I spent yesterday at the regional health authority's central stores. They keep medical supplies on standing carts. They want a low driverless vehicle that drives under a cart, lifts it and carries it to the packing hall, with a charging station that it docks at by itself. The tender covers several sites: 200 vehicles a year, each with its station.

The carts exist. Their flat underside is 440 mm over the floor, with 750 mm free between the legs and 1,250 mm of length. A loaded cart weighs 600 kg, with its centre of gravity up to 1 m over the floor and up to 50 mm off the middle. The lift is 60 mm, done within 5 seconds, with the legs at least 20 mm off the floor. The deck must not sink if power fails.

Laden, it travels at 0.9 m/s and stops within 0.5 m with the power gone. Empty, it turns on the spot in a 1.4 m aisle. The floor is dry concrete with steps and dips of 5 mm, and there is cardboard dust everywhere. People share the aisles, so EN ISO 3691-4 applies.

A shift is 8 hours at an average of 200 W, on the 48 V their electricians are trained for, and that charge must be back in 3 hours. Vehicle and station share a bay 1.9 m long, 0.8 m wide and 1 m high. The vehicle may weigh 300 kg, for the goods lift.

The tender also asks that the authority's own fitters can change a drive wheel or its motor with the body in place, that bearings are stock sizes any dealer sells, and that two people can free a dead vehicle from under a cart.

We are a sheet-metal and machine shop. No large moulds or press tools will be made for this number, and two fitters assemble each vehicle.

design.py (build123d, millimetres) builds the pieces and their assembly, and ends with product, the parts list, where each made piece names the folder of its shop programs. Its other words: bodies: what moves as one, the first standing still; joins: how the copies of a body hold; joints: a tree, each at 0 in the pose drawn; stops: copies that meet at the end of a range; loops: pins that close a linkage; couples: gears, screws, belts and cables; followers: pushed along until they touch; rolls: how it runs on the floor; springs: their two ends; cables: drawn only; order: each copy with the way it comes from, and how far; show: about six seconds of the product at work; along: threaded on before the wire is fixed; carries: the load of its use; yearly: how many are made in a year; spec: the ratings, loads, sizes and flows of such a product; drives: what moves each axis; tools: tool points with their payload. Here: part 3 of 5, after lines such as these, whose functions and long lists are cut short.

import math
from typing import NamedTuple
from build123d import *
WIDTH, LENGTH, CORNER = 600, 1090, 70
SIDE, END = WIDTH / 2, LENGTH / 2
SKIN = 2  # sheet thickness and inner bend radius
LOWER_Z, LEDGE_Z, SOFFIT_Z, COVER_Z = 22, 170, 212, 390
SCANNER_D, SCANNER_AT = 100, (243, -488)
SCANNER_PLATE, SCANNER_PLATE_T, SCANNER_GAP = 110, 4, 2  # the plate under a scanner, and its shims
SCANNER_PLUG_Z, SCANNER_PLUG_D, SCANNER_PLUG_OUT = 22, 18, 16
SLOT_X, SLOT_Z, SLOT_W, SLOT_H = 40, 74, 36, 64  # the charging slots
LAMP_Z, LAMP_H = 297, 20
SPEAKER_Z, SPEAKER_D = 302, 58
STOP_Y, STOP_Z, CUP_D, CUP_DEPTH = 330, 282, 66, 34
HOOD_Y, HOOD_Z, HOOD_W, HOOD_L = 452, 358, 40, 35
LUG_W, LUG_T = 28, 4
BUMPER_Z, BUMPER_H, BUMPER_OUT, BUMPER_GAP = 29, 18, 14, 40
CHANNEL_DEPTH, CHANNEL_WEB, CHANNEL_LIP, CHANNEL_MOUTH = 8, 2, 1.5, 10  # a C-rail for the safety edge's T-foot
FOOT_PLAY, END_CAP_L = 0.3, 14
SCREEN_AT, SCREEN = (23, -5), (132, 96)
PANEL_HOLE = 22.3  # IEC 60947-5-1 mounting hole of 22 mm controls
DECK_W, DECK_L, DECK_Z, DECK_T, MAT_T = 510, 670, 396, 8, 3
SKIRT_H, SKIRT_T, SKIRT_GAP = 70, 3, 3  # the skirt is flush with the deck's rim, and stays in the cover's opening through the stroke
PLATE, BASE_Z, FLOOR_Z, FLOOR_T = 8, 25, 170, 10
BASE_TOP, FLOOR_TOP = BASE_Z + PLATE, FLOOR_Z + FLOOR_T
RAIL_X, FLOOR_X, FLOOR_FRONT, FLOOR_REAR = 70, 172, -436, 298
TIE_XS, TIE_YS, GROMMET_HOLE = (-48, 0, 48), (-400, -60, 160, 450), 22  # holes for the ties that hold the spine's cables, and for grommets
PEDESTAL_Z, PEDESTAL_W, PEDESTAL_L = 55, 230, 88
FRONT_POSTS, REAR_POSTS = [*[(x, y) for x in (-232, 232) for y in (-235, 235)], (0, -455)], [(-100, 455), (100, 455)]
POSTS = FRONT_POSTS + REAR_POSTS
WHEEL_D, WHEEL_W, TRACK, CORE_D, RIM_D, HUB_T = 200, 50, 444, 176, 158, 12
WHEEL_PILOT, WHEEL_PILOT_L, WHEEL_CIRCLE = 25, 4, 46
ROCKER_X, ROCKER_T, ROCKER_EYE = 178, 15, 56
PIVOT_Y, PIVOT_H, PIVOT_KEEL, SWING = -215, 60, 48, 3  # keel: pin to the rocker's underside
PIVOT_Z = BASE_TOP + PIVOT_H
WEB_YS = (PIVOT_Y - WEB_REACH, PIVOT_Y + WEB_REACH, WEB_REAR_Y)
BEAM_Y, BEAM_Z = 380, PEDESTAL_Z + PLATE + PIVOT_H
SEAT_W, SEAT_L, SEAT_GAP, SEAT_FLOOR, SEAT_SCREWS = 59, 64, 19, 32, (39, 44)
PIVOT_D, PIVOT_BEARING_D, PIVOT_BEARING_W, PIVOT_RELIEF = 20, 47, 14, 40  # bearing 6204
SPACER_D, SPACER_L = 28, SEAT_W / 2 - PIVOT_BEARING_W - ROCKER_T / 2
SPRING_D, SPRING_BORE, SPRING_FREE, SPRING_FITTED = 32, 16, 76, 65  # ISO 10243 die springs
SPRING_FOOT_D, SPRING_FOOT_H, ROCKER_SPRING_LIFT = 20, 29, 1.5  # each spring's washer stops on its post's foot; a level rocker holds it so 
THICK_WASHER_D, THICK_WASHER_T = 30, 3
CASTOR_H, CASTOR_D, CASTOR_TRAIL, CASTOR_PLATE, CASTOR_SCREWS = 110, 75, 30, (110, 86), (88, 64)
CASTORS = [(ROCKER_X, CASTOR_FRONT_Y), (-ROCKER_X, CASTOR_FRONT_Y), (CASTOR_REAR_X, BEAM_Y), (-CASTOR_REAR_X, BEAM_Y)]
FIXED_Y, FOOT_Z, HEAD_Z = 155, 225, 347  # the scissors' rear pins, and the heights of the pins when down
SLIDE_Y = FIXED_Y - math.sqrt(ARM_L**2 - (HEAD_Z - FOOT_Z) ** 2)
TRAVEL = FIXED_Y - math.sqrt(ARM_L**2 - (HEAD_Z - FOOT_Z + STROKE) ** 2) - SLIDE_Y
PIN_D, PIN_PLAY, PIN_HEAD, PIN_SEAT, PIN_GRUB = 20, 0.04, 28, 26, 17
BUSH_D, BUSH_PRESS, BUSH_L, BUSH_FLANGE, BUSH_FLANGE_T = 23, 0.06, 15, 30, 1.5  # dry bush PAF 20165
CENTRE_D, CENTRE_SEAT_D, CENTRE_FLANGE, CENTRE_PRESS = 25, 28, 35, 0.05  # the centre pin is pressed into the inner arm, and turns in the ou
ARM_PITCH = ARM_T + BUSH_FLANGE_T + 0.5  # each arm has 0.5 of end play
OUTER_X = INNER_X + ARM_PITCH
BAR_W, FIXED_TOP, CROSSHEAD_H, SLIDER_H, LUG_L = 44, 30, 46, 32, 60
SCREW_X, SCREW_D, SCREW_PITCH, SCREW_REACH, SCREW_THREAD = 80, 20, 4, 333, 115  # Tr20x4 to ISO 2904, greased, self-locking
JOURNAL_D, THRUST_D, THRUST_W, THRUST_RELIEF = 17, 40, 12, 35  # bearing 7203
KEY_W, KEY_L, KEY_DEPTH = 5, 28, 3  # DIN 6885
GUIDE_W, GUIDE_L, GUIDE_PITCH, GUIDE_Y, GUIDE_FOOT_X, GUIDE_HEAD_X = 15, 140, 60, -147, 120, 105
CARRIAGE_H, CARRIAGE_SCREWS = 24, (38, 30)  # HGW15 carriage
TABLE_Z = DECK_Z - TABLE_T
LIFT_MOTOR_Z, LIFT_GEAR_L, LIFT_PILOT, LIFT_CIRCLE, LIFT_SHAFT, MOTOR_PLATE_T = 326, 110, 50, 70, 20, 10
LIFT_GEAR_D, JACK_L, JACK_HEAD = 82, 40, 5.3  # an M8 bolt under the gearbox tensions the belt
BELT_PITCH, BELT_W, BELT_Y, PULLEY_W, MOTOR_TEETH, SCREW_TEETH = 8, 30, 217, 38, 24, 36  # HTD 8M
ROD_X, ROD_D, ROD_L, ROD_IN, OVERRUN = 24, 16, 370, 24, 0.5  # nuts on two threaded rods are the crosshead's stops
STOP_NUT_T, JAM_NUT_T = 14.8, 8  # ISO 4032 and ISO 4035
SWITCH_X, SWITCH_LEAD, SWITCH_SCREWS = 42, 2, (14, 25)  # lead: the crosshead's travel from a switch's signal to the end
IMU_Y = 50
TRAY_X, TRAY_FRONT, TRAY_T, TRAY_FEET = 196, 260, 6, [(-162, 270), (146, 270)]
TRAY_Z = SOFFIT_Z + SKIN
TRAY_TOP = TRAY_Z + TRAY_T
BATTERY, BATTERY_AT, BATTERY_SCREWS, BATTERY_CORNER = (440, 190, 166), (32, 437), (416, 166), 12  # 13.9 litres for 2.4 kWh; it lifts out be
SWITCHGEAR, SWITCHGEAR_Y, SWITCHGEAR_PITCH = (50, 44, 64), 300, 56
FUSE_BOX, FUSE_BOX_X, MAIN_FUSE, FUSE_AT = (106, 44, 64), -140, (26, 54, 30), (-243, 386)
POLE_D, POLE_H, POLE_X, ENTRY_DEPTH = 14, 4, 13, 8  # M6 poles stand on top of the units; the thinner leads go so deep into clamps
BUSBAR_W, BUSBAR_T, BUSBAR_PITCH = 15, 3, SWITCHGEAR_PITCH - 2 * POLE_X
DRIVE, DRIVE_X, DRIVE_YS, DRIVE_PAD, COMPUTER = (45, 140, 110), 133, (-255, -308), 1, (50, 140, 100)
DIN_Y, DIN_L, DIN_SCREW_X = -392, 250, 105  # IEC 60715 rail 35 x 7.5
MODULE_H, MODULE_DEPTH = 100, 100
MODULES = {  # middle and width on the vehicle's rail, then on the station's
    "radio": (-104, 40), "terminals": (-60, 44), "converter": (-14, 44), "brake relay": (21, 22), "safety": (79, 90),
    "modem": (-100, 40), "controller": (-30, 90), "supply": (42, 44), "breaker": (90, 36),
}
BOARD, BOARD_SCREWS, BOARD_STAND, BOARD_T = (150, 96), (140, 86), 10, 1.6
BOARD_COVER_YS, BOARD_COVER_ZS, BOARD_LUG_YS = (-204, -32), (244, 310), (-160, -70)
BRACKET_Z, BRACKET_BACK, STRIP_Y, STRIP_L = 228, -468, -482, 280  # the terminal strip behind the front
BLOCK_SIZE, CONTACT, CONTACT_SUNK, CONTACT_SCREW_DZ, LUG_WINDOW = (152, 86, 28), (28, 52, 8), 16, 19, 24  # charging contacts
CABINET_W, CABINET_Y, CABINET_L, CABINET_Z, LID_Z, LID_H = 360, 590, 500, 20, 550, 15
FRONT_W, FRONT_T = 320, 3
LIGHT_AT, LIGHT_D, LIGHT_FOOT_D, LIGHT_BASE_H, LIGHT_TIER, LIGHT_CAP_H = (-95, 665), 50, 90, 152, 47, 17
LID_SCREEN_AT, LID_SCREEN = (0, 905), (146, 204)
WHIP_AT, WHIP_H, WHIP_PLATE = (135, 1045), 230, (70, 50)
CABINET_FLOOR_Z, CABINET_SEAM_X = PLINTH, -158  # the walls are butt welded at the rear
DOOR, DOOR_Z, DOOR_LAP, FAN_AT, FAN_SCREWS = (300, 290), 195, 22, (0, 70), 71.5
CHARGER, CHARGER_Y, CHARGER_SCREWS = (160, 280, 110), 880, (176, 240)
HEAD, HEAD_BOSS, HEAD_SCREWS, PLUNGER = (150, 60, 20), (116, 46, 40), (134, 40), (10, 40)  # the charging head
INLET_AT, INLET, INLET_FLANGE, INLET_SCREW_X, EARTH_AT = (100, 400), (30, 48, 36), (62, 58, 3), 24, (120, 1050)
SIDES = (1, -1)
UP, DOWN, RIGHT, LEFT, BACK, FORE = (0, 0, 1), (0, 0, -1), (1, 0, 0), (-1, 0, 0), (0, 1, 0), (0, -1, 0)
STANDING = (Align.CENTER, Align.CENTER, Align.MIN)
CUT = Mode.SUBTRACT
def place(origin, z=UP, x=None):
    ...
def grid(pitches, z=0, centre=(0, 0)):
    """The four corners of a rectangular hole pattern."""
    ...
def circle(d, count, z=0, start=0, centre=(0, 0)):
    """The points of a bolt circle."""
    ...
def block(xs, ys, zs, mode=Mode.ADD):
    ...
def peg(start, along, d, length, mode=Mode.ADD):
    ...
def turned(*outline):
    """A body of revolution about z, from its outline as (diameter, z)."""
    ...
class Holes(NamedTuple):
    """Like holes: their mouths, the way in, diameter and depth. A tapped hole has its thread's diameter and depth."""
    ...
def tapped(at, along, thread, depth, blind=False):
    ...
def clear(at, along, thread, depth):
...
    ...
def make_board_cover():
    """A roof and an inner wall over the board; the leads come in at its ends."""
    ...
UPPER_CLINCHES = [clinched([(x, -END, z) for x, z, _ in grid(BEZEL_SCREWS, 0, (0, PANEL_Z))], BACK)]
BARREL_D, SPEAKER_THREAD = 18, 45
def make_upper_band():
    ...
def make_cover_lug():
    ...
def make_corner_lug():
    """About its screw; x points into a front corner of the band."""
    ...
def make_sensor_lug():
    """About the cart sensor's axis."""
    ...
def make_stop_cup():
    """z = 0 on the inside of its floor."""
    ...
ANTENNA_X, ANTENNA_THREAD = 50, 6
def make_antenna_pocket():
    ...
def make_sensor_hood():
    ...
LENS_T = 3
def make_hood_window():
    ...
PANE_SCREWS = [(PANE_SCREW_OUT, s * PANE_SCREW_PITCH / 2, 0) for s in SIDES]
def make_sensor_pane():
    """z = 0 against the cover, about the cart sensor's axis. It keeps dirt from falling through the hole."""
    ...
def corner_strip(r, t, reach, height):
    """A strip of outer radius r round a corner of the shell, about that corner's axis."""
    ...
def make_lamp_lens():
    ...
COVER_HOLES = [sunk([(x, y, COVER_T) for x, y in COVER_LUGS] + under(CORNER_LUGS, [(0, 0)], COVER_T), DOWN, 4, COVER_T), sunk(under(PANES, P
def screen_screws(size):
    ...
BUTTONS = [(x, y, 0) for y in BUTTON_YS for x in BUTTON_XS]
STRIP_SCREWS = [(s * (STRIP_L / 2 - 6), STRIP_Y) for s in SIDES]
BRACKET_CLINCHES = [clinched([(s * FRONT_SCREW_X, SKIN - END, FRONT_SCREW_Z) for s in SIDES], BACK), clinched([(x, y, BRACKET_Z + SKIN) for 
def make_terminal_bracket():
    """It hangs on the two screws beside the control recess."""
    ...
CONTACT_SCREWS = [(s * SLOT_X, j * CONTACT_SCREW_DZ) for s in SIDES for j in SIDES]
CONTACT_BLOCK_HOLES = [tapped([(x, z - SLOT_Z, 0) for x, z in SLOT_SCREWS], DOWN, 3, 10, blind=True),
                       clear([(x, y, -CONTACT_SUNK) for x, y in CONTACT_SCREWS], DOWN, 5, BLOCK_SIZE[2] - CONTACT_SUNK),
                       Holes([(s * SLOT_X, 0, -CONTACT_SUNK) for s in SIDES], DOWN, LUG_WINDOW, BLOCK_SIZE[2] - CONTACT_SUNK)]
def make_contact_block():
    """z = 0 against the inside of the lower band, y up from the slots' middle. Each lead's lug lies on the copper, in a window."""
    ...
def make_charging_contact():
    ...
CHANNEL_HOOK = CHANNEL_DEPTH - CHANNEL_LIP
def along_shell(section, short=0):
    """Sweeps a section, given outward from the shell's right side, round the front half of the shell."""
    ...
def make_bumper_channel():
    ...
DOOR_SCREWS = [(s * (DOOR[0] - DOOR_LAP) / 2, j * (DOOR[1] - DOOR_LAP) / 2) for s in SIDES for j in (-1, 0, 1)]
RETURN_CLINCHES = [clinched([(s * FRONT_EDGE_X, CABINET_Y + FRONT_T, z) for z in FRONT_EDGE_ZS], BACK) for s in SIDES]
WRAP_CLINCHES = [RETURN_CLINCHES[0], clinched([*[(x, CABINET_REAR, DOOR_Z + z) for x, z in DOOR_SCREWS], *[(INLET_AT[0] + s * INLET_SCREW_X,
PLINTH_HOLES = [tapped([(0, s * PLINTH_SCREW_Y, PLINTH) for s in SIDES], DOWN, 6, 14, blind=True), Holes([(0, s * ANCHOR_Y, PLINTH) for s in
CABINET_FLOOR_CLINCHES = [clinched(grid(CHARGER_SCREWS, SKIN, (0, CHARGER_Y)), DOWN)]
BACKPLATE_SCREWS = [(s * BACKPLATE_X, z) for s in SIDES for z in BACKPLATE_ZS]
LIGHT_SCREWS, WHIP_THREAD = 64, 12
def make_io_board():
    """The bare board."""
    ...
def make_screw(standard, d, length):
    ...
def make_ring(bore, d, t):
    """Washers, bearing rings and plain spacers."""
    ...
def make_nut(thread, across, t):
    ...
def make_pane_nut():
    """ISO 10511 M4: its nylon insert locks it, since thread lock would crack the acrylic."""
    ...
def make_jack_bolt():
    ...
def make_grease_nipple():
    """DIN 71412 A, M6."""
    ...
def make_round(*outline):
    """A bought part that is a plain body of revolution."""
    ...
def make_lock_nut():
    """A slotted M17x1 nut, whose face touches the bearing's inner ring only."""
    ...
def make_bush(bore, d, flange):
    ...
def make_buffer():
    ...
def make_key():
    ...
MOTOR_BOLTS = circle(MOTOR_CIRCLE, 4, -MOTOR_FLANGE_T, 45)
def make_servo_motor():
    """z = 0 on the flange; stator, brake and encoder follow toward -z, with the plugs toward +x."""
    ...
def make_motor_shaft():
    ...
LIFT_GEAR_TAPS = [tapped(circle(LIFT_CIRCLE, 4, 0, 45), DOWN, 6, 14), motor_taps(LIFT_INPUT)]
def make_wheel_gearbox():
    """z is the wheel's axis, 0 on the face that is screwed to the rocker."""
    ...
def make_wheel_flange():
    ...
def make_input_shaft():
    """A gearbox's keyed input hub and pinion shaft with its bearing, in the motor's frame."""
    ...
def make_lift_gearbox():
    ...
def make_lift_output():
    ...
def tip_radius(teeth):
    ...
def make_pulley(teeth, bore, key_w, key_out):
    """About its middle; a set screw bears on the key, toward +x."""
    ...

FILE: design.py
def make_belt():
    """Its back, about the line of the two screws; y is up."""
    big, small, rise = tip_radius(SCREW_TEETH), tip_radius(MOTOR_TEETH), LIFT_MOTOR_Z - FOOT_Z
    slope = math.atan2(SCREW_X, rise) + math.asin((big - small) / math.hypot(SCREW_X, rise))
    u, v = math.cos(slope), math.sin(slope)
    with BuildPart() as belt:
        for back, mode in ((2.6, Mode.ADD), (0, CUT)):
            a, b = big + back, small + back
            with BuildSketch():
                with BuildLine():
                    ThreePointArc((-b * u, rise + b * v), (0, rise + b), (b * u, rise + b * v))
                    Line((-SCREW_X, -a), (SCREW_X, -a))
                    for s in SIDES:
                        Line((s * b * u, rise + b * v), (s * (SCREW_X + a * u), a * v))
                        ThreePointArc((s * (SCREW_X + a * u), a * v), (s * (SCREW_X + a), 0), (s * SCREW_X, -a))
                make_face()
            extrude(amount=BELT_W / 2, both=True, mode=mode)
    return belt.part


GUIDE_SEAT = 9.7


def guide_section(play):
    w = GUIDE_W / 2 + play
    half = [(w, -1), (w, 6 + play), (w - 2, 8), (w, 10 - play), (w, GUIDE_W + play)]
    with BuildSketch(Plane.XZ) as section:
        Polygon(*half, *[(-x, z) for x, z in half[::-1]], align=None)
    return section.sketch


def make_guide_rail():
    with BuildPart() as rail:
        extrude(guide_section(0), GUIDE_L / 2, both=True)
        split(bisect_by=Plane.XY)
        mouths = [(0, k * GUIDE_PITCH, GUIDE_W) for k in (-1, 0, 1)]
        drill(clear(mouths, DOWN, 4, GUIDE_W), Holes(mouths, DOWN, 7.5, GUIDE_W - GUIDE_SEAT))
    return rail.part


CARRIAGE_TAPS = [tapped(grid(CARRIAGE_SCREWS, CARRIAGE_H), DOWN, 5, CARRIAGE_H - 4.3)]


def make_guide_carriage():
    with BuildPart() as carriage:
        block((-17, 17), (-30.7, 30.7), (4.3, CARRIAGE_H - 1))
        block((-23.5, 23.5), (-19.7, 19.7), (CARRIAGE_H - 14, CARRIAGE_H))
        extrude(guide_section(0.03), GUIDE_L, both=True, mode=CUT)
        drill(*CARRIAGE_TAPS)
    return carriage.part


CASTOR_PLATE_T, CASTOR_AXLE = 5, CASTOR_D / 2 - CASTOR_H


def make_castor_plate():
    """Plate, upper race and king pin; z = 0 on top."""
    with BuildPart() as plate:
        with BuildSketch():
            RectangleRounded(*CASTOR_PLATE, 10)
        extrude(amount=-CASTOR_PLATE_T)
        turned((0, -1), (70, -1), (70, -14), (16, -14), (16, -21), (26, -21), (26, -25), (0, -25))
        drill(clear(grid(CASTOR_SCREWS), DOWN, 8, CASTOR_PLATE_T))
    return plate.part


def make_castor_fork():
    with BuildPart() as fork:
        peg((0, 0, -14.1), DOWN, 72, 17)
        with BuildSketch(Plane.YZ):
            Polygon((-26, -30), (34, -30), (CASTOR_TRAIL + 13, CASTOR_AXLE), (CASTOR_TRAIL - 11, CASTOR_AXLE - 7), align=None)
            with Locations((CASTOR_TRAIL, CASTOR_AXLE)):
                Circle(14)
                Circle(6.05, mode=CUT)
        extrude(amount=6, both=True)
        peg((0, 0, -14), DOWN, 16.1, 7, CUT)
        peg((0, 0, -20.9), DOWN, 26.2, 4.3, CUT)
    return fork.part


def make_castor_wheels():
    """Twin wheels on their axle, which lies along z."""
    half = [(12, 6.3), (CASTOR_D - 6, 6.3), (CASTOR_D, 9), (CASTOR_D, 28), (CASTOR_D - 6, 31), (52, 31), (48, 28), (20, 28), (20, 31), (0, 31)]
    return make_round(*[(d, -z) for d, z in half[::-1]], *half)


# ---------------------------------------------------------------- bought electrical parts

SCANNER_FOOT_H, SCANNER_BODY_H, SCANNER_H = 8, 46, 80
SCANNER_TAPS = [tapped(grid(SCANNER_SCREWS), UP, 4, SCANNER_FOOT_H)]


def make_scanner_foot():
    with BuildPart() as foot:
        Cylinder(SCANNER_D / 2, SCANNER_FOOT_H, align=STANDING)
        drill(*SCANNER_TAPS)
    return foot.part


def make_scanner_body():
    """Its display faces the corner, and its plug points to -x."""
    with BuildPart() as body:
        turned((0, SCANNER_FOOT_H), (SCANNER_D, SCANNER_FOOT_H), (SCANNER_D, 34), (SCANNER_D - 6, 38), (78, 40), (80, SCANNER_BODY_H), (0, SCANNER_BODY_H))
        with Locations(Rot(0, 0, 45)):
            block((-16, 16), (-SCANNER_D, 3.5 - SCANNER_D / 2), (14, 28), CUT)
        peg((0, 0, SCANNER_PLUG_Z), LEFT, SCANNER_PLUG_D, SCANNER_D / 2 + SCANNER_PLUG_OUT)
    return body.part


def make_scanner_optics():
    return make_round((0, SCANNER_BODY_H), (80, SCANNER_BODY_H), (SCANNER_D - 4, SCANNER_H - 6), (SCANNER_D - 4, SCANNER_H - 2), (SCANNER_D - 8, SCANNER_H), (0, SCANNER_H))


SCREEN_PROUD, SCREEN_DEPTH = 8, 30
SCREEN_GLASS, LID_GLASS = (100, 62, 1), (94, 154, 1)


def screen_taps(size, thread):
    return [tapped(grid(screen_screws(size)), UP, thread, SCREEN_PROUD - 1.5)]


def make_screen(size, glass, thread):
    with BuildPart() as screen:
        with BuildSketch():
            RectangleRounded(*size, 5)
        extrude(amount=SCREEN_PROUD)
        chamfer(screen.faces().sort_by(Axis.Z)[-1].edges(), 1)
        block((11 - size[0] / 2, size[0] / 2 - 11), (9 - size[1] / 2, size[1] / 2 - 9), (-SCREEN_DEPTH, 0))
        window(Plane.XY.offset(SCREEN_PROUD), *glass[:2], 2, 2 * glass[2])
        drill(*screen_taps(size, thread))
    return screen.part


BUTTON_BACK, BUTTON_RING_H = 36, 8


def make_button_body():
    return make_round((0, -BUTTON_BACK), (20, -BUTTON_BACK), (20, -16), (22, -16), (22, 0), (30, 0), (30, BUTTON_RING_H - 2), (27, BUTTON_RING_H), (23, BUTTON_RING_H), (23, 3), (0, 3))


def make_button_cap():
    return make_round((0, 3), (23, 3), (23, 11), (20, 12.5), (0, 13))


def make_service_socket():
    """With its lid shut."""
    return make_round((0, -BUTTON_BACK), (20, -BUTTON_BACK), (20, -16), (22, -16), (22, 0), (30, 0), (30, 6), (27, 6), (27, 12), (25, 13), (0, 13))


def make_selector_knob():
    with BuildPart() as knob:
        turned((0, 3), (23, 3), (23, 10), (0, 10))
        block((-3, 3), (-11, 11), (10, 20))
    return knob.part


def make_legend_plate():
    with BuildPart() as plate:
        with BuildSketch():
            with Locations((0, 8)):
                RectangleRounded(32, 48, 3)
            Circle(PANEL_HOLE / 2, mode=CUT)
        extrude(amount=1)
    return plate.part


def make_stop_mushroom():
    return make_round((0, 3), (23, 3), (23, 15), (40, 17), (40, 25), (32, 29), (0, 30))


def entries(at, along, d):
    """The mouths of clamp terminals or sockets for leads of diameter d."""
    return Holes(at, along, d + 0.6, ENTRY_DEPTH)


ISOLATOR_W, ISOLATOR_BACK, ISOLATOR_NECK = 56, 50, 10
ISOLATOR_IN = entries([(ISOLATOR_W / 2, -18, z) for z in (-23, -38)], LEFT, 8)  # plus, then minus; x points to the rear, and y down
ISOLATOR_OUT = entries([(x, -ISOLATOR_W / 2, -40) for x in (-18, 8)], BACK, 8)


def make_isolator():
    """z = 0 on the cup's floor, which its neck passes from inside."""
    with BuildPart() as switch:
        block((-ISOLATOR_W / 2, ISOLATOR_W / 2), (-ISOLATOR_W / 2, ISOLATOR_W / 2), (-SKIN - ISOLATOR_BACK, -SKIN))
        turned((0, -SKIN), (22, -SKIN), (22, ISOLATOR_NECK), (12, ISOLATOR_NECK), (12, 0), (0, 0))
        drill(ISOLATOR_IN, ISOLATOR_OUT)
    return switch.part

def make_isolator_key():
    with BuildPart() as key:
        Cylinder(6, ISOLATOR_NECK + 4, align=STANDING)
        block((-6, 6), (-22, 22), (ISOLATOR_NECK + 4, CUP_DEPTH - 6))
    return key.part


class Lug(NamedTuple):
    """A ring's screw and thickness, and its barrel's offset, diameter and length."""

    screw: float
    t: float
    out: float
    barrel: float
    length: float


CHARGE_LUG, POWER_LUG = Lug(5, 1, 8, 5.6, 10), Lug(6, 2, 11, 8.4, 22)


def make_cable_lug(size):
    """A ring with its barrel bent up."""
    with BuildPart() as lug:
        with BuildSketch():
            Circle(size.screw)
            with Locations((0, -size.out / 2)):
                Rectangle(size.barrel + 0.4, size.out)
            Circle(size.screw / 2 + 0.15, mode=CUT)
        extrude(amount=size.t)
        peg((0, -size.out, 0), UP, size.barrel, size.length)
    return lug.part


SPEAKER_BACK = 26


def make_speaker():
    with BuildPart() as speaker:
        turned((0, -SPEAKER_BACK), (36, -SPEAKER_BACK), (36, -14), (SPEAKER_THREAD, -14), (SPEAKER_THREAD, 0), (SPEAKER_D, 0), (SPEAKER_D - 3, 2), (0, 2))
        drill(Holes([(0, 0, 2), *circle(14, 6, 2), *circle(28, 12, 2), *circle(42, 16, 2)], DOWN, 3.5, 1.5))
    return speaker.part


BARREL_BACK = 40


def make_barrel_sensor():
    return make_round((0, -BARREL_BACK), (BARREL_D, -BARREL_BACK), (BARREL_D, 0), (24, 0), (24, 4), (BARREL_D, 4), (BARREL_D, 14), (14, 14), (14, 13), (0, 13))


def make_pocket_antenna():
    with BuildPart() as antenna:
        turned((0, -10), (ANTENNA_THREAD, -10), (ANTENNA_THREAD, 0), (12, 0), (12, 11), (0, 11))
        peg((0, 0, 6), LEFT, 8, 105)
    return antenna.part


def make_whip_antenna():
    coil = [(d, z) for z0, z1 in ((160, 172), (195, WHIP_H)) for d, z in ((3, z0), (6, z0), (6, z1), (3, z1))][:-1]
    return make_round((0, -14), (WHIP_THREAD, -14), (WHIP_THREAD, 0), (30, 0), (28, 8), (10, 16), (8, 34), (3, 34), *coil, (0, WHIP_H))


LIGHT_TAPS = [tapped(circle(LIGHT_SCREWS, 3, 0, 90), UP, 4, 10)]


def make_light_base():
    with BuildPart() as base:
        turned((0, 0), (LIGHT_FOOT_D, 0), (LIGHT_FOOT_D, 42), (LIGHT_FOOT_D - 6, 46), (40, 46), (40, 72), (LIGHT_D + 4, 84), (LIGHT_D + 4, LIGHT_BASE_H), (0, LIGHT_BASE_H))
        drill(*LIGHT_TAPS)
    return base.part


def make_light_tier():
    return make_round((0, 0), (LIGHT_D, 0), (LIGHT_D + 2, 2), (LIGHT_D + 2, LIGHT_TIER - 2), (LIGHT_D, LIGHT_TIER), (0, LIGHT_TIER))


def make_light_cap():
    return make_round((0, 0), (LIGHT_D + 4, 0), (LIGHT_D + 4, LIGHT_CAP_H - 3), (LIGHT_D - 2, LIGHT_CAP_H), (0, LIGHT_CAP_H))


STRIP_R, STRIP_T, STRIP_REACH = CORNER - SKIN - LENS_T, 5, 14


def make_lamp_strip():
    with BuildPart() as strip:
        corner_strip(STRIP_R, STRIP_T, STRIP_REACH, 12)
    return strip.part


BUMPER_NECK = CHANNEL_MOUTH / 2 - FOOT_PLAY


def bumper_section(*foot):
    """The round nose on a neck that fills the channel's mouth, from the upper half of its foot."""
    half = [*foot, (CHANNEL_DEPTH, BUMPER_NECK), (CHANNEL_DEPTH, BUMPER_H / 2), (BUMPER_OUT, BUMPER_H / 2)]
    with BuildSketch() as section:
        Polygon(*[(u, -v) for u, v in half], *half[::-1], align=None)
        fillet(section.vertices().group_by(Axis.X)[-1], 5)
    return section.sketch


def make_safety_edge():
    """Its T-foot reaches 2.2 behind each hook of the channel, and is grooved over the screws' heads."""
    foot, groove = BUMPER_H / 2 - CHANNEL_LIP - FOOT_PLAY, 4.2
    section = bumper_section((CHANNEL_WEB + 2.4, groove), (CHANNEL_WEB, groove), (CHANNEL_WEB, foot), (CHANNEL_HOOK, foot), (CHANNEL_HOOK, BUMPER_NECK))
    with BuildPart() as edge:
        along_shell(section, END_CAP_L)
    return edge.part


def make_end_cap():
    """x points outward from the shell, y is up. It shuts the safety edge into its channel."""
    section = bumper_section((CHANNEL_WEB, BUMPER_NECK))
    with BuildPart() as cap:
        extrude(section, END_CAP_L / 2, both=True)
        drill(clear([(BUMPER_OUT, 0, 0)], LEFT, 4, BUMPER_OUT), Holes([(BUMPER_OUT, 0, 0)], LEFT, 8.2, BUMPER_OUT - CHANNEL_DEPTH))
    return cap.part


BATTERY_EAR, BATTERY_PLUG_OUT, BATTERY_DATA = 5, 12, (-17, 70, 6)  # the data plug's y, z and length
BATTERY_POLES = ((-45, 114), (-61, 82))  # y and z of plus and minus in the power plug


def make_battery():
    """Its screws lie in recesses at the corners, and its handles fold flat."""
    x, y, z = BATTERY
    (plus_y, plus_z), (minus_y, minus_z) = BATTERY_POLES
    with BuildPart() as battery:
        with BuildSketch():
            RectangleRounded(x, y, BATTERY_CORNER)
        extrude(amount=z)
        with Locations(*grid((x, y), BATTERY_EAR)):
            Box(42, 42, z, align=STANDING, mode=CUT)
        for s in SIDES:
            block((s * 110, s * 165), (-55, 55), (z - 10, z), CUT)
            block((s * 125, s * 135), (-55, 55), (z - 8, z))
        block((-x / 2 - BATTERY_PLUG_OUT, -x / 2), (minus_y - 10, plus_y + 10), (minus_z - 12, plus_z + 12))
        peg((-x / 2, *BATTERY_DATA[:2]), LEFT, 12, BATTERY_DATA[2])
        drill(clear(grid(BATTERY_SCREWS), UP, 5, BATTERY_EAR))
    return battery.part


FOOT_T = 3


def footed(size, thread=4):
    """A case with a foot at each end."""
    Box(*size, align=STANDING)
    Box(min(size[0], 24), size[1] + 28, FOOT_T, align=STANDING)
    drill(clear([(x, y, 0) for x, y in feet(size)], UP, thread, FOOT_T))


def finned(size):
    """Grooves in both long sides of a case."""
    with Locations(*[(s * size[0] / 2, k * 10, size[2] / 2) for s in SIDES for k in range(-4, 5)]):
        Box(6, 4, size[2] - 20, mode=CUT)


DRIVE_PLUG_ZS, DRIVE_PLUG_OUT = (80, 30), 3  # motor and encoder
DRIVE_BUS_ZS, DRIVE_BUS_X = (50, 62), 17  # plus and minus pass through each drive, with twin clamps at both ends


def make_servo_drive():
    x, y, _ = DRIVE
    with BuildPart() as drive:
        footed(DRIVE)
        Box(x, y, DRIVE_PAD, align=STANDING, mode=CUT)
        finned(DRIVE)
        for height in DRIVE_PLUG_ZS:
            block((-12, 12), (-y / 2 - DRIVE_PLUG_OUT, -y / 2), (height - 12, height + 12))
        drill(*[entries([(s * DRIVE_BUS_X, j * y / 2, z) for s in SIDES for z in DRIVE_BUS_ZS], (0, -j, 0), 8) for j in SIDES])
    return drive.part


UNIT_FRONT, UNIT_TOP = -SWITCHGEAR[1] / 2, SWITCHGEAR[2]
CONTACTOR_POLES, MAIN_FUSE_POLES = [(-POLE_X, 0), (POLE_X, 0)], [(0, 17), (0, -17)]  # in, then out
FUSE_BOX_POLES = [(x, y) for y in (-11, 11) for x in (-15, -41)]  # plus and minus in, then out
COIL_SOCKETS = entries([(x, UNIT_FRONT, 50) for x in (-14, 14)], BACK, 6)
CHARGE_IN, CHARGE_OUT = entries([(-14, s * 10, UNIT_TOP) for s in SIDES], DOWN, 7), entries([(-s * 10, UNIT_FRONT, 25) for s in SIDES], BACK, 7)
PRECHARGE_IN, PRECHARGE_OUTLET = entries([(14, -10, UNIT_TOP)], DOWN, 4), entries([(40, 0, UNIT_TOP)], DOWN, 4)
CHARGE_OUTLETS = [entries([(x, s * 10, UNIT_TOP) for s in SIDES], DOWN, 7) for x in (22, 10)]
CONTROL_OUTLET, SERVICE_OUTLET = entries([(-41, UNIT_FRONT, 42)], BACK, 6), entries([(0, UNIT_FRONT, 25)], BACK, 7)


def make_switchgear(size, poles, *clamps):
    """A contactor, relay or fuse holder, which is wired from above and from the front."""
    with BuildPart() as unit:
        footed(size)
        chamfer(unit.faces().sort_by(Axis.Z)[-1].edges(), 2)
        for x, y in poles:
            peg((x, y, size[2]), UP, POLE_D, POLE_H)
        drill(*pole_taps(size, poles), *clamps)
    return unit.part


def pole_taps(size, poles):
    return [tapped([(x, y, size[2] + POLE_H)], DOWN, 6, 12) for x, y in poles]


IMU = (40, 34, 16)


def make_inertial_sensor():
    with BuildPart() as sensor:
        footed(IMU, 3)
    return sensor.part


SWITCH_H, SWITCH_SEAT, SWITCH_TAIL = 20, 14, 30


def make_lift_switch():
    """It senses upward at its origin."""
    with BuildPart() as switch:
        block((-9, 9), (-7, 8), (0, SWITCH_H))
        block((-9, 9), (8, SWITCH_TAIL), (0, SWITCH_SEAT))
        drill(clear([(0, y, 0) for y in SWITCH_SCREWS], UP, 3, SWITCH_SEAT))
    return switch.part


STRIP_W, STRIP_H = 20, 16
STRIP_Z = BRACKET_Z + SKIN + STRIP_H / 2


def make_terminal_strip():
    with BuildPart() as strip:
        Box(STRIP_L, STRIP_W, FOOT_T, align=STANDING)
        Box(STRIP_L - 24, STRIP_W, STRIP_H, align=STANDING)
        drill(Holes([(k * 12, 0, STRIP_H) for k in range(-10, 11)], DOWN, 6, 3), clear([(x, 0, 0) for x, _ in STRIP_SCREWS], UP, 4, FOOT_T))
    return strip.part


DIN_W, DIN_FOOT, DIN_H = 35, 27, 7.5


def make_din_rail():
    with BuildPart() as rail:
        Box(DIN_L, DIN_FOOT, DIN_H, align=STANDING)
        block((-DIN_L / 2, DIN_L / 2), (-DIN_W / 2, DIN_W / 2), (DIN_H - 1, DIN_H))
        block((-DIN_L, DIN_L), (1 - DIN_FOOT / 2, DIN_FOOT / 2 - 1), (1, DIN_H), CUT)
        drill(clear([(x, y, 0) for x, y in DIN_SCREWS], UP, 4, 1))
    return rail.part


def make_module(name):
    """A unit whose clip grips the rail."""
    w = MODULES[name][1] / 2
    with BuildPart() as module:
        block((-w, w), (-MODULE_H / 2, MODULE_H / 2), (DIN_H - 4, MODULE_DEPTH))
        chamfer(module.faces().sort_by(Axis.Z)[-1].edges().filter_by(Axis.X), 8)
        block((-w, w), (-DIN_FOOT / 2 - 1, DIN_FOOT / 2 + 1), (0, DIN_H), CUT)
        block((-w, w), (-DIN_W / 2, DIN_W / 2), (DIN_H - 1, DIN_H), CUT)
    return module.part


def make_computer():
    with BuildPart() as computer:
        footed(COMPUTER)
        finned(COMPUTER)
    return computer.part


def make_charger():
    with BuildPart() as charger:
        Box(*CHARGER, align=STANDING)
        Box(CHARGER_SCREWS[0] + 16, CHARGER[1], FOOT_T, align=STANDING)
        finned(CHARGER)
        drill(clear(grid(CHARGER_SCREWS), UP, 4, FOOT_T))
    return charger.part


HEAD_TAPS = [tapped(grid(HEAD_SCREWS), UP, 4, 10)]
PLUNGER_L = CABINET_Y - HEAD[2] - (END - SKIN - CONTACT_SUNK + CONTACT[2])  # as the docked vehicle holds it pressed in


def make_charging_head():
    """z = 0 on the station's front; its boss holds the plungers' springs."""
    with BuildPart() as head:
        Box(*HEAD, align=STANDING)
        chamfer(head.faces().sort_by(Axis.Z)[-1].edges(), 4)
        Box(*HEAD_BOSS, align=(Align.CENTER, Align.CENTER, Align.MAX))
        drill(*HEAD_TAPS)
    return head.part


def make_plunger():
    with BuildPart() as plunger:
        Box(*PLUNGER, PLUNGER_L, align=STANDING)
        chamfer(plunger.faces().sort_by(Axis.Z)[-1].edges(), 1.5)
    return plunger.part


def make_mains_inlet():
    """z = 0 on the station's rear wall; an IEC 60320 C14 inlet under its switch."""
    with BuildPart() as inlet:
        Box(*INLET_FLANGE, align=STANDING)
        Box(*INLET, align=(Align.CENTER, Align.CENTER, Align.MAX))
        window(Plane.XY, 24.5, 16.5, 2, 14, (0, 12))
        block((-10, 10), (-18, -6), (INLET_FLANGE[2], INLET_FLANGE[2] + 4))
        drill(clear([(s * INLET_SCREW_X, 0, 0) for s in SIDES], UP, 4, INLET_FLANGE[2]))
    return inlet.part


FAN_W, FAN_T = 80, 25
FAN_TAPS = [tapped(grid((FAN_SCREWS, FAN_SCREWS)), UP, 4, 10)]


def make_fan():
    with BuildPart() as fan:
        with BuildSketch():
            RectangleRounded(FAN_W, FAN_W, 4)
            Circle(FAN_W / 2 - 2, mode=CUT)
            Circle(17)
            with PolarLocations(FAN_W / 4 + 4, 4, 45):
                Rectangle(FAN_W / 2 - 8, 3)
        extrude(amount=FAN_T)
        drill(*FAN_TAPS)
    return fan.part


def make_grommet(hole, bore, t):
    """It stands on the face of a wall of thickness t."""
    return make_round((bore, 1.5), (hole + 3, 1.5), (hole + 3, 0), (hole, 0), (hole, -t), (hole + 1.6, -t), (hole - 1, -t - 2), (bore, -t - 2))


# ---------------------------------------------------------------- places of the small parts


def at(frames, points, z=UP):
    """The points in each of the frames, with z turned the given way."""
    return [frame * place(p, z, RIGHT if z in (UP, DOWN) else None) for frame in frames for p in points]


def over(frames, patterns, rise=0):
    """Where heads bear, so far outside the mouths of these holes."""
    return [frame * place(p, tuple(-Vector(h.along))) * Pos(0, 0, rise) for frame in frames for h in patterns for p in h.at]


def lifted(frames, *zs):
    return [frame * Pos(0, 0, z) for frame in frames for z in zs]


HERE = [Location()]
BASE, FLOOR, PEDESTAL = Pos(0, 0, BASE_Z), Pos(0, 0, FLOOR_Z), Pos(0, BEAM_Y, PEDESTAL_Z)
FIXED_BAR, CROSSHEAD, SLIDER, TABLE, DECK = Pos(0, FIXED_Y, FOOT_Z), Pos(0, SLIDE_Y, FOOT_Z), Pos(0, SLIDE_Y, HEAD_Z), Pos(0, 0, TABLE_Z), Pos(0, 0, DECK_Z)
FRAME_GROMMETS = [Pos(0, y, FLOOR_TOP) for y in LIFT_LEAD_YS]
JACK = Pos(0, FIXED_Y, LIFT_MOTOR_Z - LIFT_GEAR_D / 2 - JACK_HEAD)
CASTOR_TOPS = [Pos(x, y, CASTOR_H) for x, y in CASTORS]
TABLE_LUGS = [Pos(s * OUTER_X, FIXED_Y, HEAD_Z) * Rot(0, 0, 90 - 90 * s) for s in SIDES]
RODS = over([FIXED_BAR], [ROD_TAPS])
STOP_NUTS = [place((s * ROD_X, y, FOOT_Z), out) for y, out in ((SLIDE_Y + TRAVEL + BAR_W / 2 + OVERRUN, BACK), (SLIDE_Y - BAR_W / 2 - OVERRUN, FORE)) for s in SIDES]
CENTRES = ARMS[:2]
SPRING_LIFTS = (ROCKER_SPRING_LIFT, ROCKER_SPRING_LIFT, 0, 0)
SPRING_LUGS, SPRING_TOPS = [post * Pos(0, 0, SPRING_FOOT_H + lift) for post, lift in zip(SPRING_POSTS, SPRING_LIFTS)], lifted(SPRING_POSTS, SPRING_POST_L)
SPRINGS = lifted(SPRING_LUGS, THICK_WASHER_T)
SCREW_PULLEYS, MOTOR_PULLEY = lifted(LIFT_SCREWS, PULLEY_AT), LIFT_GEARBOX * Pos(0, 0, BELT_Y - FIXED_REAR)
SCREW_KEY_OUT, MOTOR_KEY_OUT = KEY_W - KEY_DEPTH, 2.5
THRUST_ZS, PIVOT_BEARING_ZS = (0, BAR_W - THRUST_W), (SEAT_W / 2 - PIVOT_BEARING_W, -SEAT_W / 2)
IMU_PLACE, BATTERY_PLACE, STRIP_PLACE = Pos(0, IMU_Y, FLOOR_TOP), Pos(*BATTERY_AT, TRAY_TOP), Pos(0, STRIP_Y, BRACKET_Z + SKIN)
BUMPERS = lifted(ENDS, BUMPER_Z)
END_CAPS = [place((s * SIDE, j * END_CAP_Y, BUMPER_Z), (0, -s, 0), (s, 0, 0)) for s in SIDES for j in SIDES]
BUSBARS = at(DRIVE_CONTACTORS, [(SWITCHGEAR_PITCH / 2, 0, UNIT_TOP + POLE_H)])
POWER_LUGS = [  # main fuse in and out; fuse box plus and minus in, and out; first drive contactor in, second out
    *[MAIN_FUSE_PLACE * Pos(x, y, MAIN_FUSE[2] + POLE_H) for x, y in MAIN_FUSE_POLES],
    *[FUSE_BOX_PLACE * Pos(x, y, UNIT_TOP + POLE_H) * Rot(0, 0, 180 * (y > 0)) for x, y in FUSE_BOX_POLES],
    *[unit * Pos(x, y, UNIT_TOP + POLE_H + bar) * Rot(0, 0, 180) for unit, (x, y), bar in zip(DRIVE_CONTACTORS, CONTACTOR_POLES, (0, BUSBAR_T))],
]
POLE_WASHERS = lifted(POWER_LUGS, POWER_LUG.t) + over(BUSBARS, [BUSBAR_HOLES])[:3]
LAMPS = lifted(CORNERS, LAMP_Z)
SENSORS = [*lifted(EYES, LUG_T), *HOODS]
ANTENNAS = [p * Pos(ANTENNA_X, 0, SKIN) for p in POCKETS]
LEGEND_T, RING_T = 1, 5
CONTROLS = [PANEL * Pos(p) for p in BUTTONS]  # the upper row, then the lower one, from the left
SELECTORS, PUSH_BUTTONS = CONTROLS[0:3:2], [CONTROLS[1], *lifted(CONTROLS[3:], LEGEND_T)]
FRONT_SCREEN, TOP_SCREEN = PANEL * Pos(*SCREEN_AT), Pos(*LID_SCREEN_AT, LID_Z)
LIGHT, WHIP = Pos(*LIGHT_AT, LID_Z), Pos(*WHIP_AT, LID_Z)
TRAY, POWER, FAN = Pos(0, 0, TRAY_Z), Pos(0, 0, FLOOR_TOP), DOOR_PLACE * Pos(*FAN_AT, SKIN)
CABINET_FLOOR = Pos(0, 0, CABINET_FLOOR_Z)
CHARGER_PLACE, EARTH = CABINET_FLOOR * Pos(0, CHARGER_Y, SKIN), CABINET_FLOOR * Pos(*EARTH_AT)
WASHER_T, SPRING_WASHER_T, EARTH_L = 1.6, 0.5, 12
CONTACTS = [(s * SLOT_X, 0, -CONTACT_SUNK) for s in SIDES]
CABLE_LUGS = at(CONTACT_BLOCKS, CONTACTS, DOWN)
CONTACT_WASHERS, TERMINAL_WASHERS = at(CONTACT_BLOCKS, [(x, y, -BLOCK_SIZE[2]) for x, y in CONTACT_SCREWS], DOWN), lifted(CABLE_LUGS, CHARGE_LUG.t)
SHELL_WASHERS = [Pos(x, y, SOFFIT_Z + SKIN) for x, y in FRONT_POSTS]
PLATE_WASHERS = over([FIXED_BAR], FIXED_HOLES[-1:], MOTOR_PLATE_T)
GRUB_SUNK = BAR_W / 2 - PIN_GROOVE_D / 2 - 12  # the set screws' tips bear in the pins' grooves
PULLEY_GRUB = 12  # it ends 2 under the roots of the motor pulley's teeth
CLINCHED = {  # each sheet's place and holes
    "Scanner well-1": (WELLS[0], WELL_CLINCHES), "Scanner well-2": (WELLS[1], WELL_CLINCHES), "Upper band-1": (HERE[0], UPPER_CLINCHES), "Terminal bracket-1": (HERE[0], BRACKET_CLINCHES),
    "Cabinet wrap-1": (HERE[0], WRAP_CLINCHES), "Cabinet side-1": (HERE[0], RETURN_CLINCHES[1:]), "Cabinet floor-1": (CABINET_FLOOR, CABINET_FLOOR_CLINCHES),
    "Lower band-1": (HERE[0], BUMPER_CLINCHES + END_CAP_CLINCHES),
}
CLINCH_NUTS = [(sheet, frame * place(p, h.along), h.along) for sheet, (frame, patterns) in CLINCHED.items() for h in patterns for p in h.at]
CAP, BUTTON, FLUSH, GRUB = "ISO4762", "ISO7380", "ISO10642", "ISO4026"

SCREWS = {  # standard, thread, length and places; all but the panes' come with a patch of thread lock
    "Seat screw": (FLUSH, 8, 20, over([BASE], BASE_HOLES[:1]) + over([PEDESTAL], PEDESTAL_HOLES[:1])),
    "Gearbox screw": (CAP, 8, 30, at(lifted(GEARBOXES, ROCKER_T), GEAR_BOLTS)),
    "Spring post screw": (FLUSH, 8, 20, over([BASE], BASE_HOLES[3:4]) + over([PEDESTAL], PEDESTAL_HOLES[2:])),
    "Preload screw": (CAP, 8, 25, lifted(SPRING_TOPS, THICK_WASHER_T)),
    "Hatch screw": (BUTTON, 4, 8, over([BASE], BASE_HOLES[4:], SKIN)),
    "Motor screw": (CAP, 6, 25, at(MOTORS, MOTOR_BOLTS, DOWN)),
    "Wheel screw": (CAP, 8, 30, at(HUBS, circle(WHEEL_CIRCLE, 6, HUB_T + SKIN))),
    "Castor screw": (CAP, 8, 16, at(CASTOR_TOPS, grid(CASTOR_SCREWS, -CASTOR_PLATE_T), DOWN)),
    "Guide screw": (CAP, 4, 16, at(GUIDES, [(0, k * GUIDE_PITCH, GUIDE_SEAT) for k in (-1, 0, 1)])),
    "Fixed bar screw": (CAP, 8, 55, over([FIXED_BAR], [FIXED_BOLTS], -FIXED_SUNK)),
    "Crosshead screw": (CAP, 5, 55, over([CROSSHEAD], CROSSHEAD_HOLES[3:4])),
    "Slider screw": (CAP, 5, 40, over([SLIDER], SLIDER_HOLES[3:])),
    "Lift nut screw": (CAP, 5, 20, over(LIFT_NUTS, [NUT_SCREWS])),
    "Lift gearbox screw": (CAP, 6, 20, over([LIFT_GEARBOX], LIFT_GEAR_TAPS[:1], MOTOR_PLATE_T)),
    "Motor plate screw": (CAP, 8, 25, lifted(PLATE_WASHERS, WASHER_T)),
    "Pulley set screw": (GRUB, 5, PULLEY_GRUB, at(SCREW_PULLEYS, [(JOURNAL_D / 2 + SCREW_KEY_OUT + PULLEY_GRUB, 0, 0)], RIGHT)
                         + at([MOTOR_PULLEY], [(LIFT_SHAFT / 2 + MOTOR_KEY_OUT + PULLEY_GRUB, 0, 0)], RIGHT)),
    "Switch screw": (CAP, 3, 20, at(SWITCHES, [(0, y, SWITCH_SEAT) for y in SWITCH_SCREWS])),
    "Inertial sensor screw": (BUTTON, 3, 8, at([IMU_PLACE], [(x, y, FOOT_T) for x, y in IMU_SCREWS])),
    "Centre screw": (CAP, 8, 16, over(CENTRES, [CENTRE_TAP], THICK_WASHER_T)),
    "Pin set screw": (GRUB, 6, 12, [p for bar, holes in ((FIXED_BAR, FIXED_HOLES), (CROSSHEAD, CROSSHEAD_HOLES), (SLIDER, SLIDER_HOLES)) for p in over([bar], holes[2:3], -GRUB_SUNK)]
                      + over(TABLE_LUGS, TABLE_LUG_HOLES[1:2], -GRUB_SUNK)),
    "Table lug screw": (FLUSH, 8, 20, over([TABLE], TABLE_HOLES[1:])),
    "Deck screw": (FLUSH, 8, 16, over([DECK], DECK_HOLES[:1])),
    "Deck plug": (GRUB, 10, 10, over([DECK], DECK_HOLES[1:], 2)),
    "Post screw": (FLUSH, 6, 20, over([BASE], BASE_HOLES[1:2])),
    "Shell screw": (CAP, 6, 60, lifted(SHELL_WASHERS, WASHER_T)),
    "Tray screw": (FLUSH, 6, 65, over([TRAY], TRAY_HOLES[:1])),
    "Tray foot screw": (FLUSH, 6, 50, over([TRAY], TRAY_HOLES[1:2])),
    "Scanner screw": (FLUSH, 4, 10, over(SCANNER_PLATES, SCANNER_PLATE_HOLES[:1])),
    "Scanner plate screw": (CAP, 4, 12, over(SCANNER_PLATES, SCANNER_PLATE_HOLES[1:])),
    "Contact block screw": (BUTTON, 3, 8, over(CONTACT_BLOCKS, CONTACT_BLOCK_HOLES[:1], SKIN)),
    "Contact screw": (CAP, 5, 20, lifted(CONTACT_WASHERS, SPRING_WASHER_T)),
    "Terminal screw": (CAP, 5, 8, lifted(TERMINAL_WASHERS, SPRING_WASHER_T)),
    "Bumper screw": (BUTTON, 4, 8, over(HERE, BUMPER_CLINCHES, CHANNEL_WEB)),
    "End cap screw": (BUTTON, 4, 12, over(HERE, END_CAP_CLINCHES, CHANNEL_DEPTH)),

    "Bracket screw": (BUTTON, 4, 8, over(HERE, BRACKET_CLINCHES[:1], SKIN)),
    "Strip screw": (BUTTON, 4, 8, over(HERE, BRACKET_CLINCHES[1:], FOOT_T)),
    "Board screw": (BUTTON, 3, 8, at([BOARD_PLACE], grid(BOARD_SCREWS, BOARD_T))),
    "Board cover screw": (BUTTON, 4, 8, at(HERE, [(x, y, BOARD_COVER_ZS[1]) for x, y in BOARD_LUGS])),
    "Battery screw": (CAP, 5, 10, at([BATTERY_PLACE], grid(BATTERY_SCREWS, BATTERY_EAR))),
    "Front screen screw": (BUTTON, 3, 8, over([FRONT_SCREEN], screen_taps(SCREEN, 3), SKIN)),
    "Bezel screw": (BUTTON, 4, 8, over(HERE, UPPER_CLINCHES, SKIN)),
    "Cover screw": (FLUSH, 4, 10, over([Pos(0, 0, COVER_Z)], COVER_HOLES[:1])),
    "Pane screw": (FLUSH, 4, 16, over([Pos(0, 0, COVER_Z)], COVER_HOLES[1:])),
    "Plinth screw": (BUTTON, 6, 12, over(PLINTHS, PLINTH_HOLES[:1], SKIN)),
    "Charger screw": (BUTTON, 4, 8, over([CABINET_FLOOR], CABINET_FLOOR_CLINCHES, FOOT_T)),
    "Charging head screw": (BUTTON, 4, 10, over([HEAD_PLACE], HEAD_TAPS, FRONT_T)),
    "Inlet screw": (BUTTON, 4, 8, at([INLET_PLACE], [(s * INLET_SCREW_X, 0, INLET_FLANGE[2]) for s in SIDES])),
    "Cabinet front screw": (BUTTON, 4, 8, over(HERE, RETURN_CLINCHES, FRONT_T)),
    "Backplate screw": (BUTTON, 4, 25, at([CABINET_FRONT], [(x, z, FRONT_T) for x, z in BACKPLATE_SCREWS])),
    "Rail screw": (BUTTON, 4, 6, at(DIN_RAILS, [(x, y, 1) for x, y in DIN_SCREWS])),
    "Computer screw": (BUTTON, 4, 8, at([COMPUTER_PLACE], [(x, y, FOOT_T) for x, y in feet(COMPUTER)])),
    "Power plate screw": (BUTTON, 4, 12, over([POWER], POWER_HOLES[1:])),
    "Drive screw": (BUTTON, 4, 8, at(DRIVES, [(x, y, FOOT_T) for x, y in feet(DRIVE)])),
    "Switchgear screw": (BUTTON, 4, 8, over([TRAY], TRAY_HOLES[3:], FOOT_T)),
    "Pole screw": (CAP, 6, 12, lifted(POLE_WASHERS, SPRING_WASHER_T)),
    "Fan screw": (BUTTON, 4, 10, over([FAN], FAN_TAPS, SKIN)),
    "Door screw": (BUTTON, 4, 8, at([DOOR_PLACE], [(x, y, 0) for x, y in DOOR_SCREWS], DOWN)),
    "Lid screen screw": (BUTTON, 4, 8, over([TOP_SCREEN], screen_taps(LID_SCREEN, 4), SKIN)),
    "Light screw": (BUTTON, 4, 10, over([LIGHT], LIGHT_TAPS, SKIN)),
    "Lid screw": (BUTTON, 4, 8, at(HERE, [(x, y, LID_Z) for x, y in LID_LUGS])),
}


def copies(piece, places):
    return [p * piece for p in places]


def module(rail, name):
    return DIN_RAILS[rail] * Pos(MODULES[name][0], 0)


def screws(name):
    return copies(make_screw(*SCREWS[name][:3]), SCREWS[name][3])


if __name__ == "__main__":
    assembly = Compound(children=[
        BASE * make_base_plate(),  # Base plate-1
        *copies(make_frame_rail(), [place((s * RAIL_X, 0, 0), RIGHT, BACK) for s in SIDES]),  # Frame rail
        *copies(make_cross_web(), [place((0, y, 0), FORE, RIGHT) for y in WEB_YS]),  # Cross web
        PEDESTAL * make_beam_pedestal(),  # Beam pedestal-1
        FLOOR * make_lift_floor(),  # Lift floor-1
        BASE * Pos(0, 0, -SKIN) * make_belly_hatch(),  # Belly hatch-1
        *copies(make_buffer(), over([BASE], BASE_HOLES[2:3]) + over([PEDESTAL], PEDESTAL_HOLES[1:2])),  # Buffer
        *copies(make_grommet(GROMMET_HOLE, GROMMET_HOLE - 5, FLOOR_T), FRAME_GROMMETS),  # Frame grommet
        *copies(make_bearing_seat(), PIVOTS),  # Bearing seat
        *copies(make_ring(29.24, PIVOT_BEARING_D, PIVOT_BEARING_W), lifted(PIVOT_AXES, *PIVOT_BEARING_ZS)),  # Pivot bearing outer
        *copies(make_ring(PIVOT_D, 28.6, PIVOT_BEARING_W), lifted(PIVOT_AXES, *PIVOT_BEARING_ZS)),  # Pivot bearing inner
        *copies(make_pivot_spacer(), lifted(PIVOT_AXES, ROCKER_T / 2, -ROCKER_T / 2 - SPACER_L, -SEAT_W / 2 - SPACER_L)),  # Pivot spacer
        *copies(make_pivot_pin(), at(PIVOT_AXES, [(0, 0, SEAT_W / 2)], DOWN)),  # Pivot pin
        *copies(make_nut(PIVOT_THREAD, 24, 8), at(PIVOT_AXES, [(0, 0, -SEAT_W / 2 - SPACER_L)], DOWN)),  # Pivot nut
        *copies(make_rocker(), [place((s * ROCKER_X, PIVOT_Y, PIVOT_Z), RIGHT, BACK) for s in SIDES]),  # Rocker
        place((0, BEAM_Y, BEAM_Z), FORE, RIGHT) * make_rear_beam(),  # Rear beam-1
        *copies(make_castor_pad(), CASTOR_TOPS),  # Castor pad
        *copies(make_spring_lug(), SPRING_LUGS),  # Spring lug
        *copies(make_spring_post(), SPRING_POSTS),  # Spring post
        *copies(make_ring(17, THICK_WASHER_D, THICK_WASHER_T), SPRING_LUGS),  # Thrust washer
        *copies(make_ring(SPRING_BORE, SPRING_D, SPRING_FITTED - ROCKER_SPRING_LIFT), SPRINGS[:2]),  # Rocker spring
        *copies(make_ring(SPRING_BORE, SPRING_D, SPRING_FITTED), SPRINGS[2:]),  # Beam spring
        *copies(make_ring(8.4, THICK_WASHER_D, THICK_WASHER_T), SPRING_TOPS),  # Preload washer
        *copies(make_castor_plate(), CASTOR_TOPS),  # Castor plate
        *copies(make_castor_fork(), CASTOR_TOPS),  # Castor fork
        *copies(make_castor_wheels(), at(CASTOR_TOPS, [(0, CASTOR_TRAIL, CASTOR_AXLE)], RIGHT)),  # Castor wheel
        *copies(make_wheel_gearbox(), GEARBOXES),  # Wheel gearbox
        *copies(make_wheel_flange(), GEARBOXES),  # Wheel flange
        *copies(make_input_shaft(), MOTORS[:2]),  # Wheel pinion
        *copies(make_servo_motor(), MOTORS),  # Servo motor
        *copies(make_motor_shaft(), MOTORS),  # Motor shaft
        *copies(make_wheel_core(), CORES),  # Wheel core
        *copies(make_wheel_tread(), CORES),  # Wheel tread
        *copies(make_dust_cover(), lifted(HUBS, HUB_T)),  # Dust cover
        *copies(make_guide_rail(), GUIDES),  # Guide rail
        *copies(make_guide_carriage(), CARRIAGES),  # Guide carriage
        FIXED_BAR * make_fixed_bar(),  # Fixed bar-1
        CROSSHEAD * make_crosshead(),  # Crosshead-1
        SLIDER * make_slider(),  # Slider-1
        *copies(make_lift_screw(), LIFT_SCREWS),  # Lift screw
        *copies(make_lift_nut(), LIFT_NUTS),  # Lift nut
        *copies(make_ring(26.6, THRUST_D, THRUST_W), lifted(LIFT_SCREWS, *THRUST_ZS)),  # Thrust bearing outer
        *copies(make_ring(JOURNAL_D, 26, THRUST_W), lifted(LIFT_SCREWS, *THRUST_ZS)),  # Thrust bearing inner
        *copies(make_grease_nipple(), over(LIFT_NUTS, [NIPPLE_TAP])),  # Grease nipple
        *copies(make_pulley_spacer(), lifted(LIFT_SCREWS, BAR_W)),  # Pulley spacer
        *copies(make_lock_nut(), lifted(LIFT_SCREWS, LOCK_NUT_AT)),  # Lock nut
        *copies(make_key(), [p * place((JOURNAL_D / 2 - KEY_DEPTH, 0, 0), RIGHT, UP) for p in SCREW_PULLEYS]),  # Key
        *copies(make_pulley(SCREW_TEETH, JOURNAL_D, KEY_W, SCREW_KEY_OUT), SCREW_PULLEYS),  # Screw pulley
        MOTOR_PULLEY * make_pulley(MOTOR_TEETH, LIFT_SHAFT, 6, MOTOR_KEY_OUT),  # Motor pulley-1
        place((0, BELT_Y, FOOT_Z), FORE, RIGHT) * make_belt(),  # Belt-1
        place((0, FIXED_REAR, LIFT_MOTOR_Z), BACK, LEFT) * make_motor_plate(),  # Motor plate-1
        LIFT_GEARBOX * make_lift_gearbox(),  # Lift gearbox-1
        LIFT_GEARBOX * make_lift_output(),  # Lift output-1
        MOTORS[2] * make_input_shaft(),  # Lift pinion-1
        JACK * make_jack_bolt(),  # Jack bolt-1
        FIXED_BAR * Pos(0, 0, FIXED_TOP) * make_nut(8, 13, 4),  # Jack nut-1
        *copies(make_round((0, -ROD_L), (ROD_D, -ROD_L), (ROD_D, 0), (0, 0)), lifted(RODS, ROD_L - ROD_IN)),  # Stop rod
        *copies(make_nut(ROD_D, 24, STOP_NUT_T), STOP_NUTS),  # Stop nut
        *copies(make_nut(ROD_D, 24, JAM_NUT_T), RODS + lifted(STOP_NUTS, STOP_NUT_T)),  # Jam nut
        *copies(make_lift_switch(), SWITCHES),  # Lift switch
        IMU_PLACE * make_inertial_sensor(),  # Inertial sensor-1
        *copies(make_scissor_arm(), ARMS),  # Scissor arm
        *copies(make_bush(PIN_D, BUSH_D, BUSH_FLANGE), at(ARMS, ARM_HOLES[0].at)),  # Bush
        *copies(make_bush(CENTRE_D, CENTRE_SEAT_D, CENTRE_FLANGE), ARMS[2:]),  # Centre bush
        *copies(make_arm_pin(), [place((s * (x + ARM_PITCH), y, z), (-s, 0, 0)) for x, y, z in ARM_ENDS for s in SIDES]),  # Arm pin
        *copies(make_centre_pin(), CENTRES),  # Centre pin
        *copies(make_ring(8.4, THICK_WASHER_D, THICK_WASHER_T), lifted(CENTRES, CENTRE_L)),  # Centre washer
        *copies(make_table_lug(), TABLE_LUGS),  # Table lug
        TABLE * make_lift_table(),  # Lift table-1
        DECK * make_deck(),  # Deck-1
        *copies(make_deck_skirt(), lifted(ENDS, DECK_Z - SKIRT_H)),  # Deck skirt
        Pos(0, 0, DECK_Z + DECK_T) * make_deck_mat(),  # Deck mat-1
        *copies(make_shell_post(), [Pos(x, y, BASE_TOP) for x, y in POSTS]),  # Shell post
        Location() * make_lower_band(),  # Lower band-1
        Pos(0, 0, LEDGE_Z - SKIN) * make_ledge(),  # Ledge-1
        *copies(make_waist_wall(), lifted(ENDS, LEDGE_Z)),  # Waist wall
        *copies(make_scanner_well(), WELLS),  # Scanner well
        *copies(make_ring(4.3, 10, SCANNER_GAP), at(SCANNER_PLATES, [(x, y, -SCANNER_GAP) for x, y in SHIMS])),  # Scanner shim
        *copies(make_scanner_plate(), SCANNER_PLATES),  # Scanner plate
        *copies(make_scanner_foot(), SCANNERS),  # Scanner foot
        *copies(make_scanner_body(), SCANNERS),  # Scanner body
        *copies(make_scanner_optics(), SCANNERS),  # Scanner window
        *copies(make_contact_block(), CONTACT_BLOCKS),  # Contact block
        *copies(make_charging_contact(), at(CONTACT_BLOCKS, CONTACTS)),  # Charging contact
        *copies(make_cable_lug(CHARGE_LUG), CABLE_LUGS),  # Cable lug
        *copies(make_bumper_channel(), BUMPERS),  # Bumper channel
        *copies(make_safety_edge(), BUMPERS),  # Bumper
        *copies(make_end_cap(), END_CAPS),  # End cap
        *copies(make_waist_spacer(), [Pos(x, y, LEDGE_Z) for x, y in POSTS]),  # Waist spacer
        Location() * make_upper_band(),  # Upper band-1
        Pos(0, 0, SOFFIT_Z) * make_soffit(),  # Soffit-1
        *copies(make_wheel_arch(), ENDS),  # Wheel arch
        *copies(make_cover_lug(), [Pos(x, y, z - LUG_T) for lugs, z in ((COVER_LUGS, COVER_Z), (BOARD_LUGS, BOARD_COVER_ZS[1] - SKIN), (LID_LUGS, LID_Z - SKIN)) for x, y in lugs]),  # Cover lug
        *copies(make_sensor_lug(), EYES),  # Sensor lug
        *copies(make_corner_lug(), CORNER_LUGS),  # Corner lug
        *copies(make_sensor_pane(), PANES),  # Sensor pane
        *copies(make_pane_nut(), at(lifted(PANES, -LENS_T), PANE_SCREWS, DOWN)),  # Pane nut
        *copies(make_stop_cup(), CUPS),  # Stop cup
        *copies(make_antenna_pocket(), POCKETS),  # Antenna pocket
        *copies(make_sensor_hood(), HOODS),  # Sensor hood
        *copies(make_hood_window(), lifted(HOODS, HOOD_L)),  # Hood window
        *copies(make_lamp_lens(), LAMPS),  # Lamp lens
        *copies(make_lamp_strip(), LAMPS),  # Lamp strip
        *copies(make_button_body(), STOPS),  # Emergency stop body
        *copies(make_stop_mushroom(), STOPS),  # Emergency stop button
        SOCKET * make_service_socket(),  # Service socket-1
        ISOLATOR * make_isolator(),  # Isolator-1
        ISOLATOR * make_isolator_key(),  # Isolator key-1
        *copies(make_nut(22, 26, RING_T), [*lifted([*CONTROLS, *STOPS, SOCKET], -SKIN - RING_T), ISOLATOR]),  # Button nut
        *copies(make_speaker(), SPEAKERS),  # Sounder
        *copies(make_nut(SPEAKER_THREAD, 52, RING_T), lifted(SPEAKERS, -SKIN - RING_T)),  # Sounder nut
        *copies(make_barrel_sensor(), SENSORS),  # Photoelectric sensor
        *copies(make_nut(BARREL_D, 24, RING_T), lifted(EYES, -RING_T) + lifted(HOODS, -SKIN - RING_T)),  # Sensor nut
        *copies(make_pocket_antenna(), ANTENNAS),  # Side antenna
        *copies(make_nut(ANTENNA_THREAD, 10, 3), lifted(ANTENNAS, -SKIN - 3)),  # Antenna nut
        Location() * make_terminal_bracket(),  # Terminal bracket-1
        STRIP_PLACE * make_terminal_strip(),  # Terminal strip-1
        *copies(make_ring(3, 4.2, BOARD_STAND), at(HERE, STANDOFFS)),  # Standoff
        BOARD_PLACE * make_io_board(),  # IO board-1
        Location() * make_board_cover(),  # Board cover-1
        *copies(make_tray_spacer(), [Pos(x, y, FLOOR_TOP) for x, y in TRAY_FEET]),  # Tray spacer
        TRAY * make_battery_tray(),  # Battery tray-1
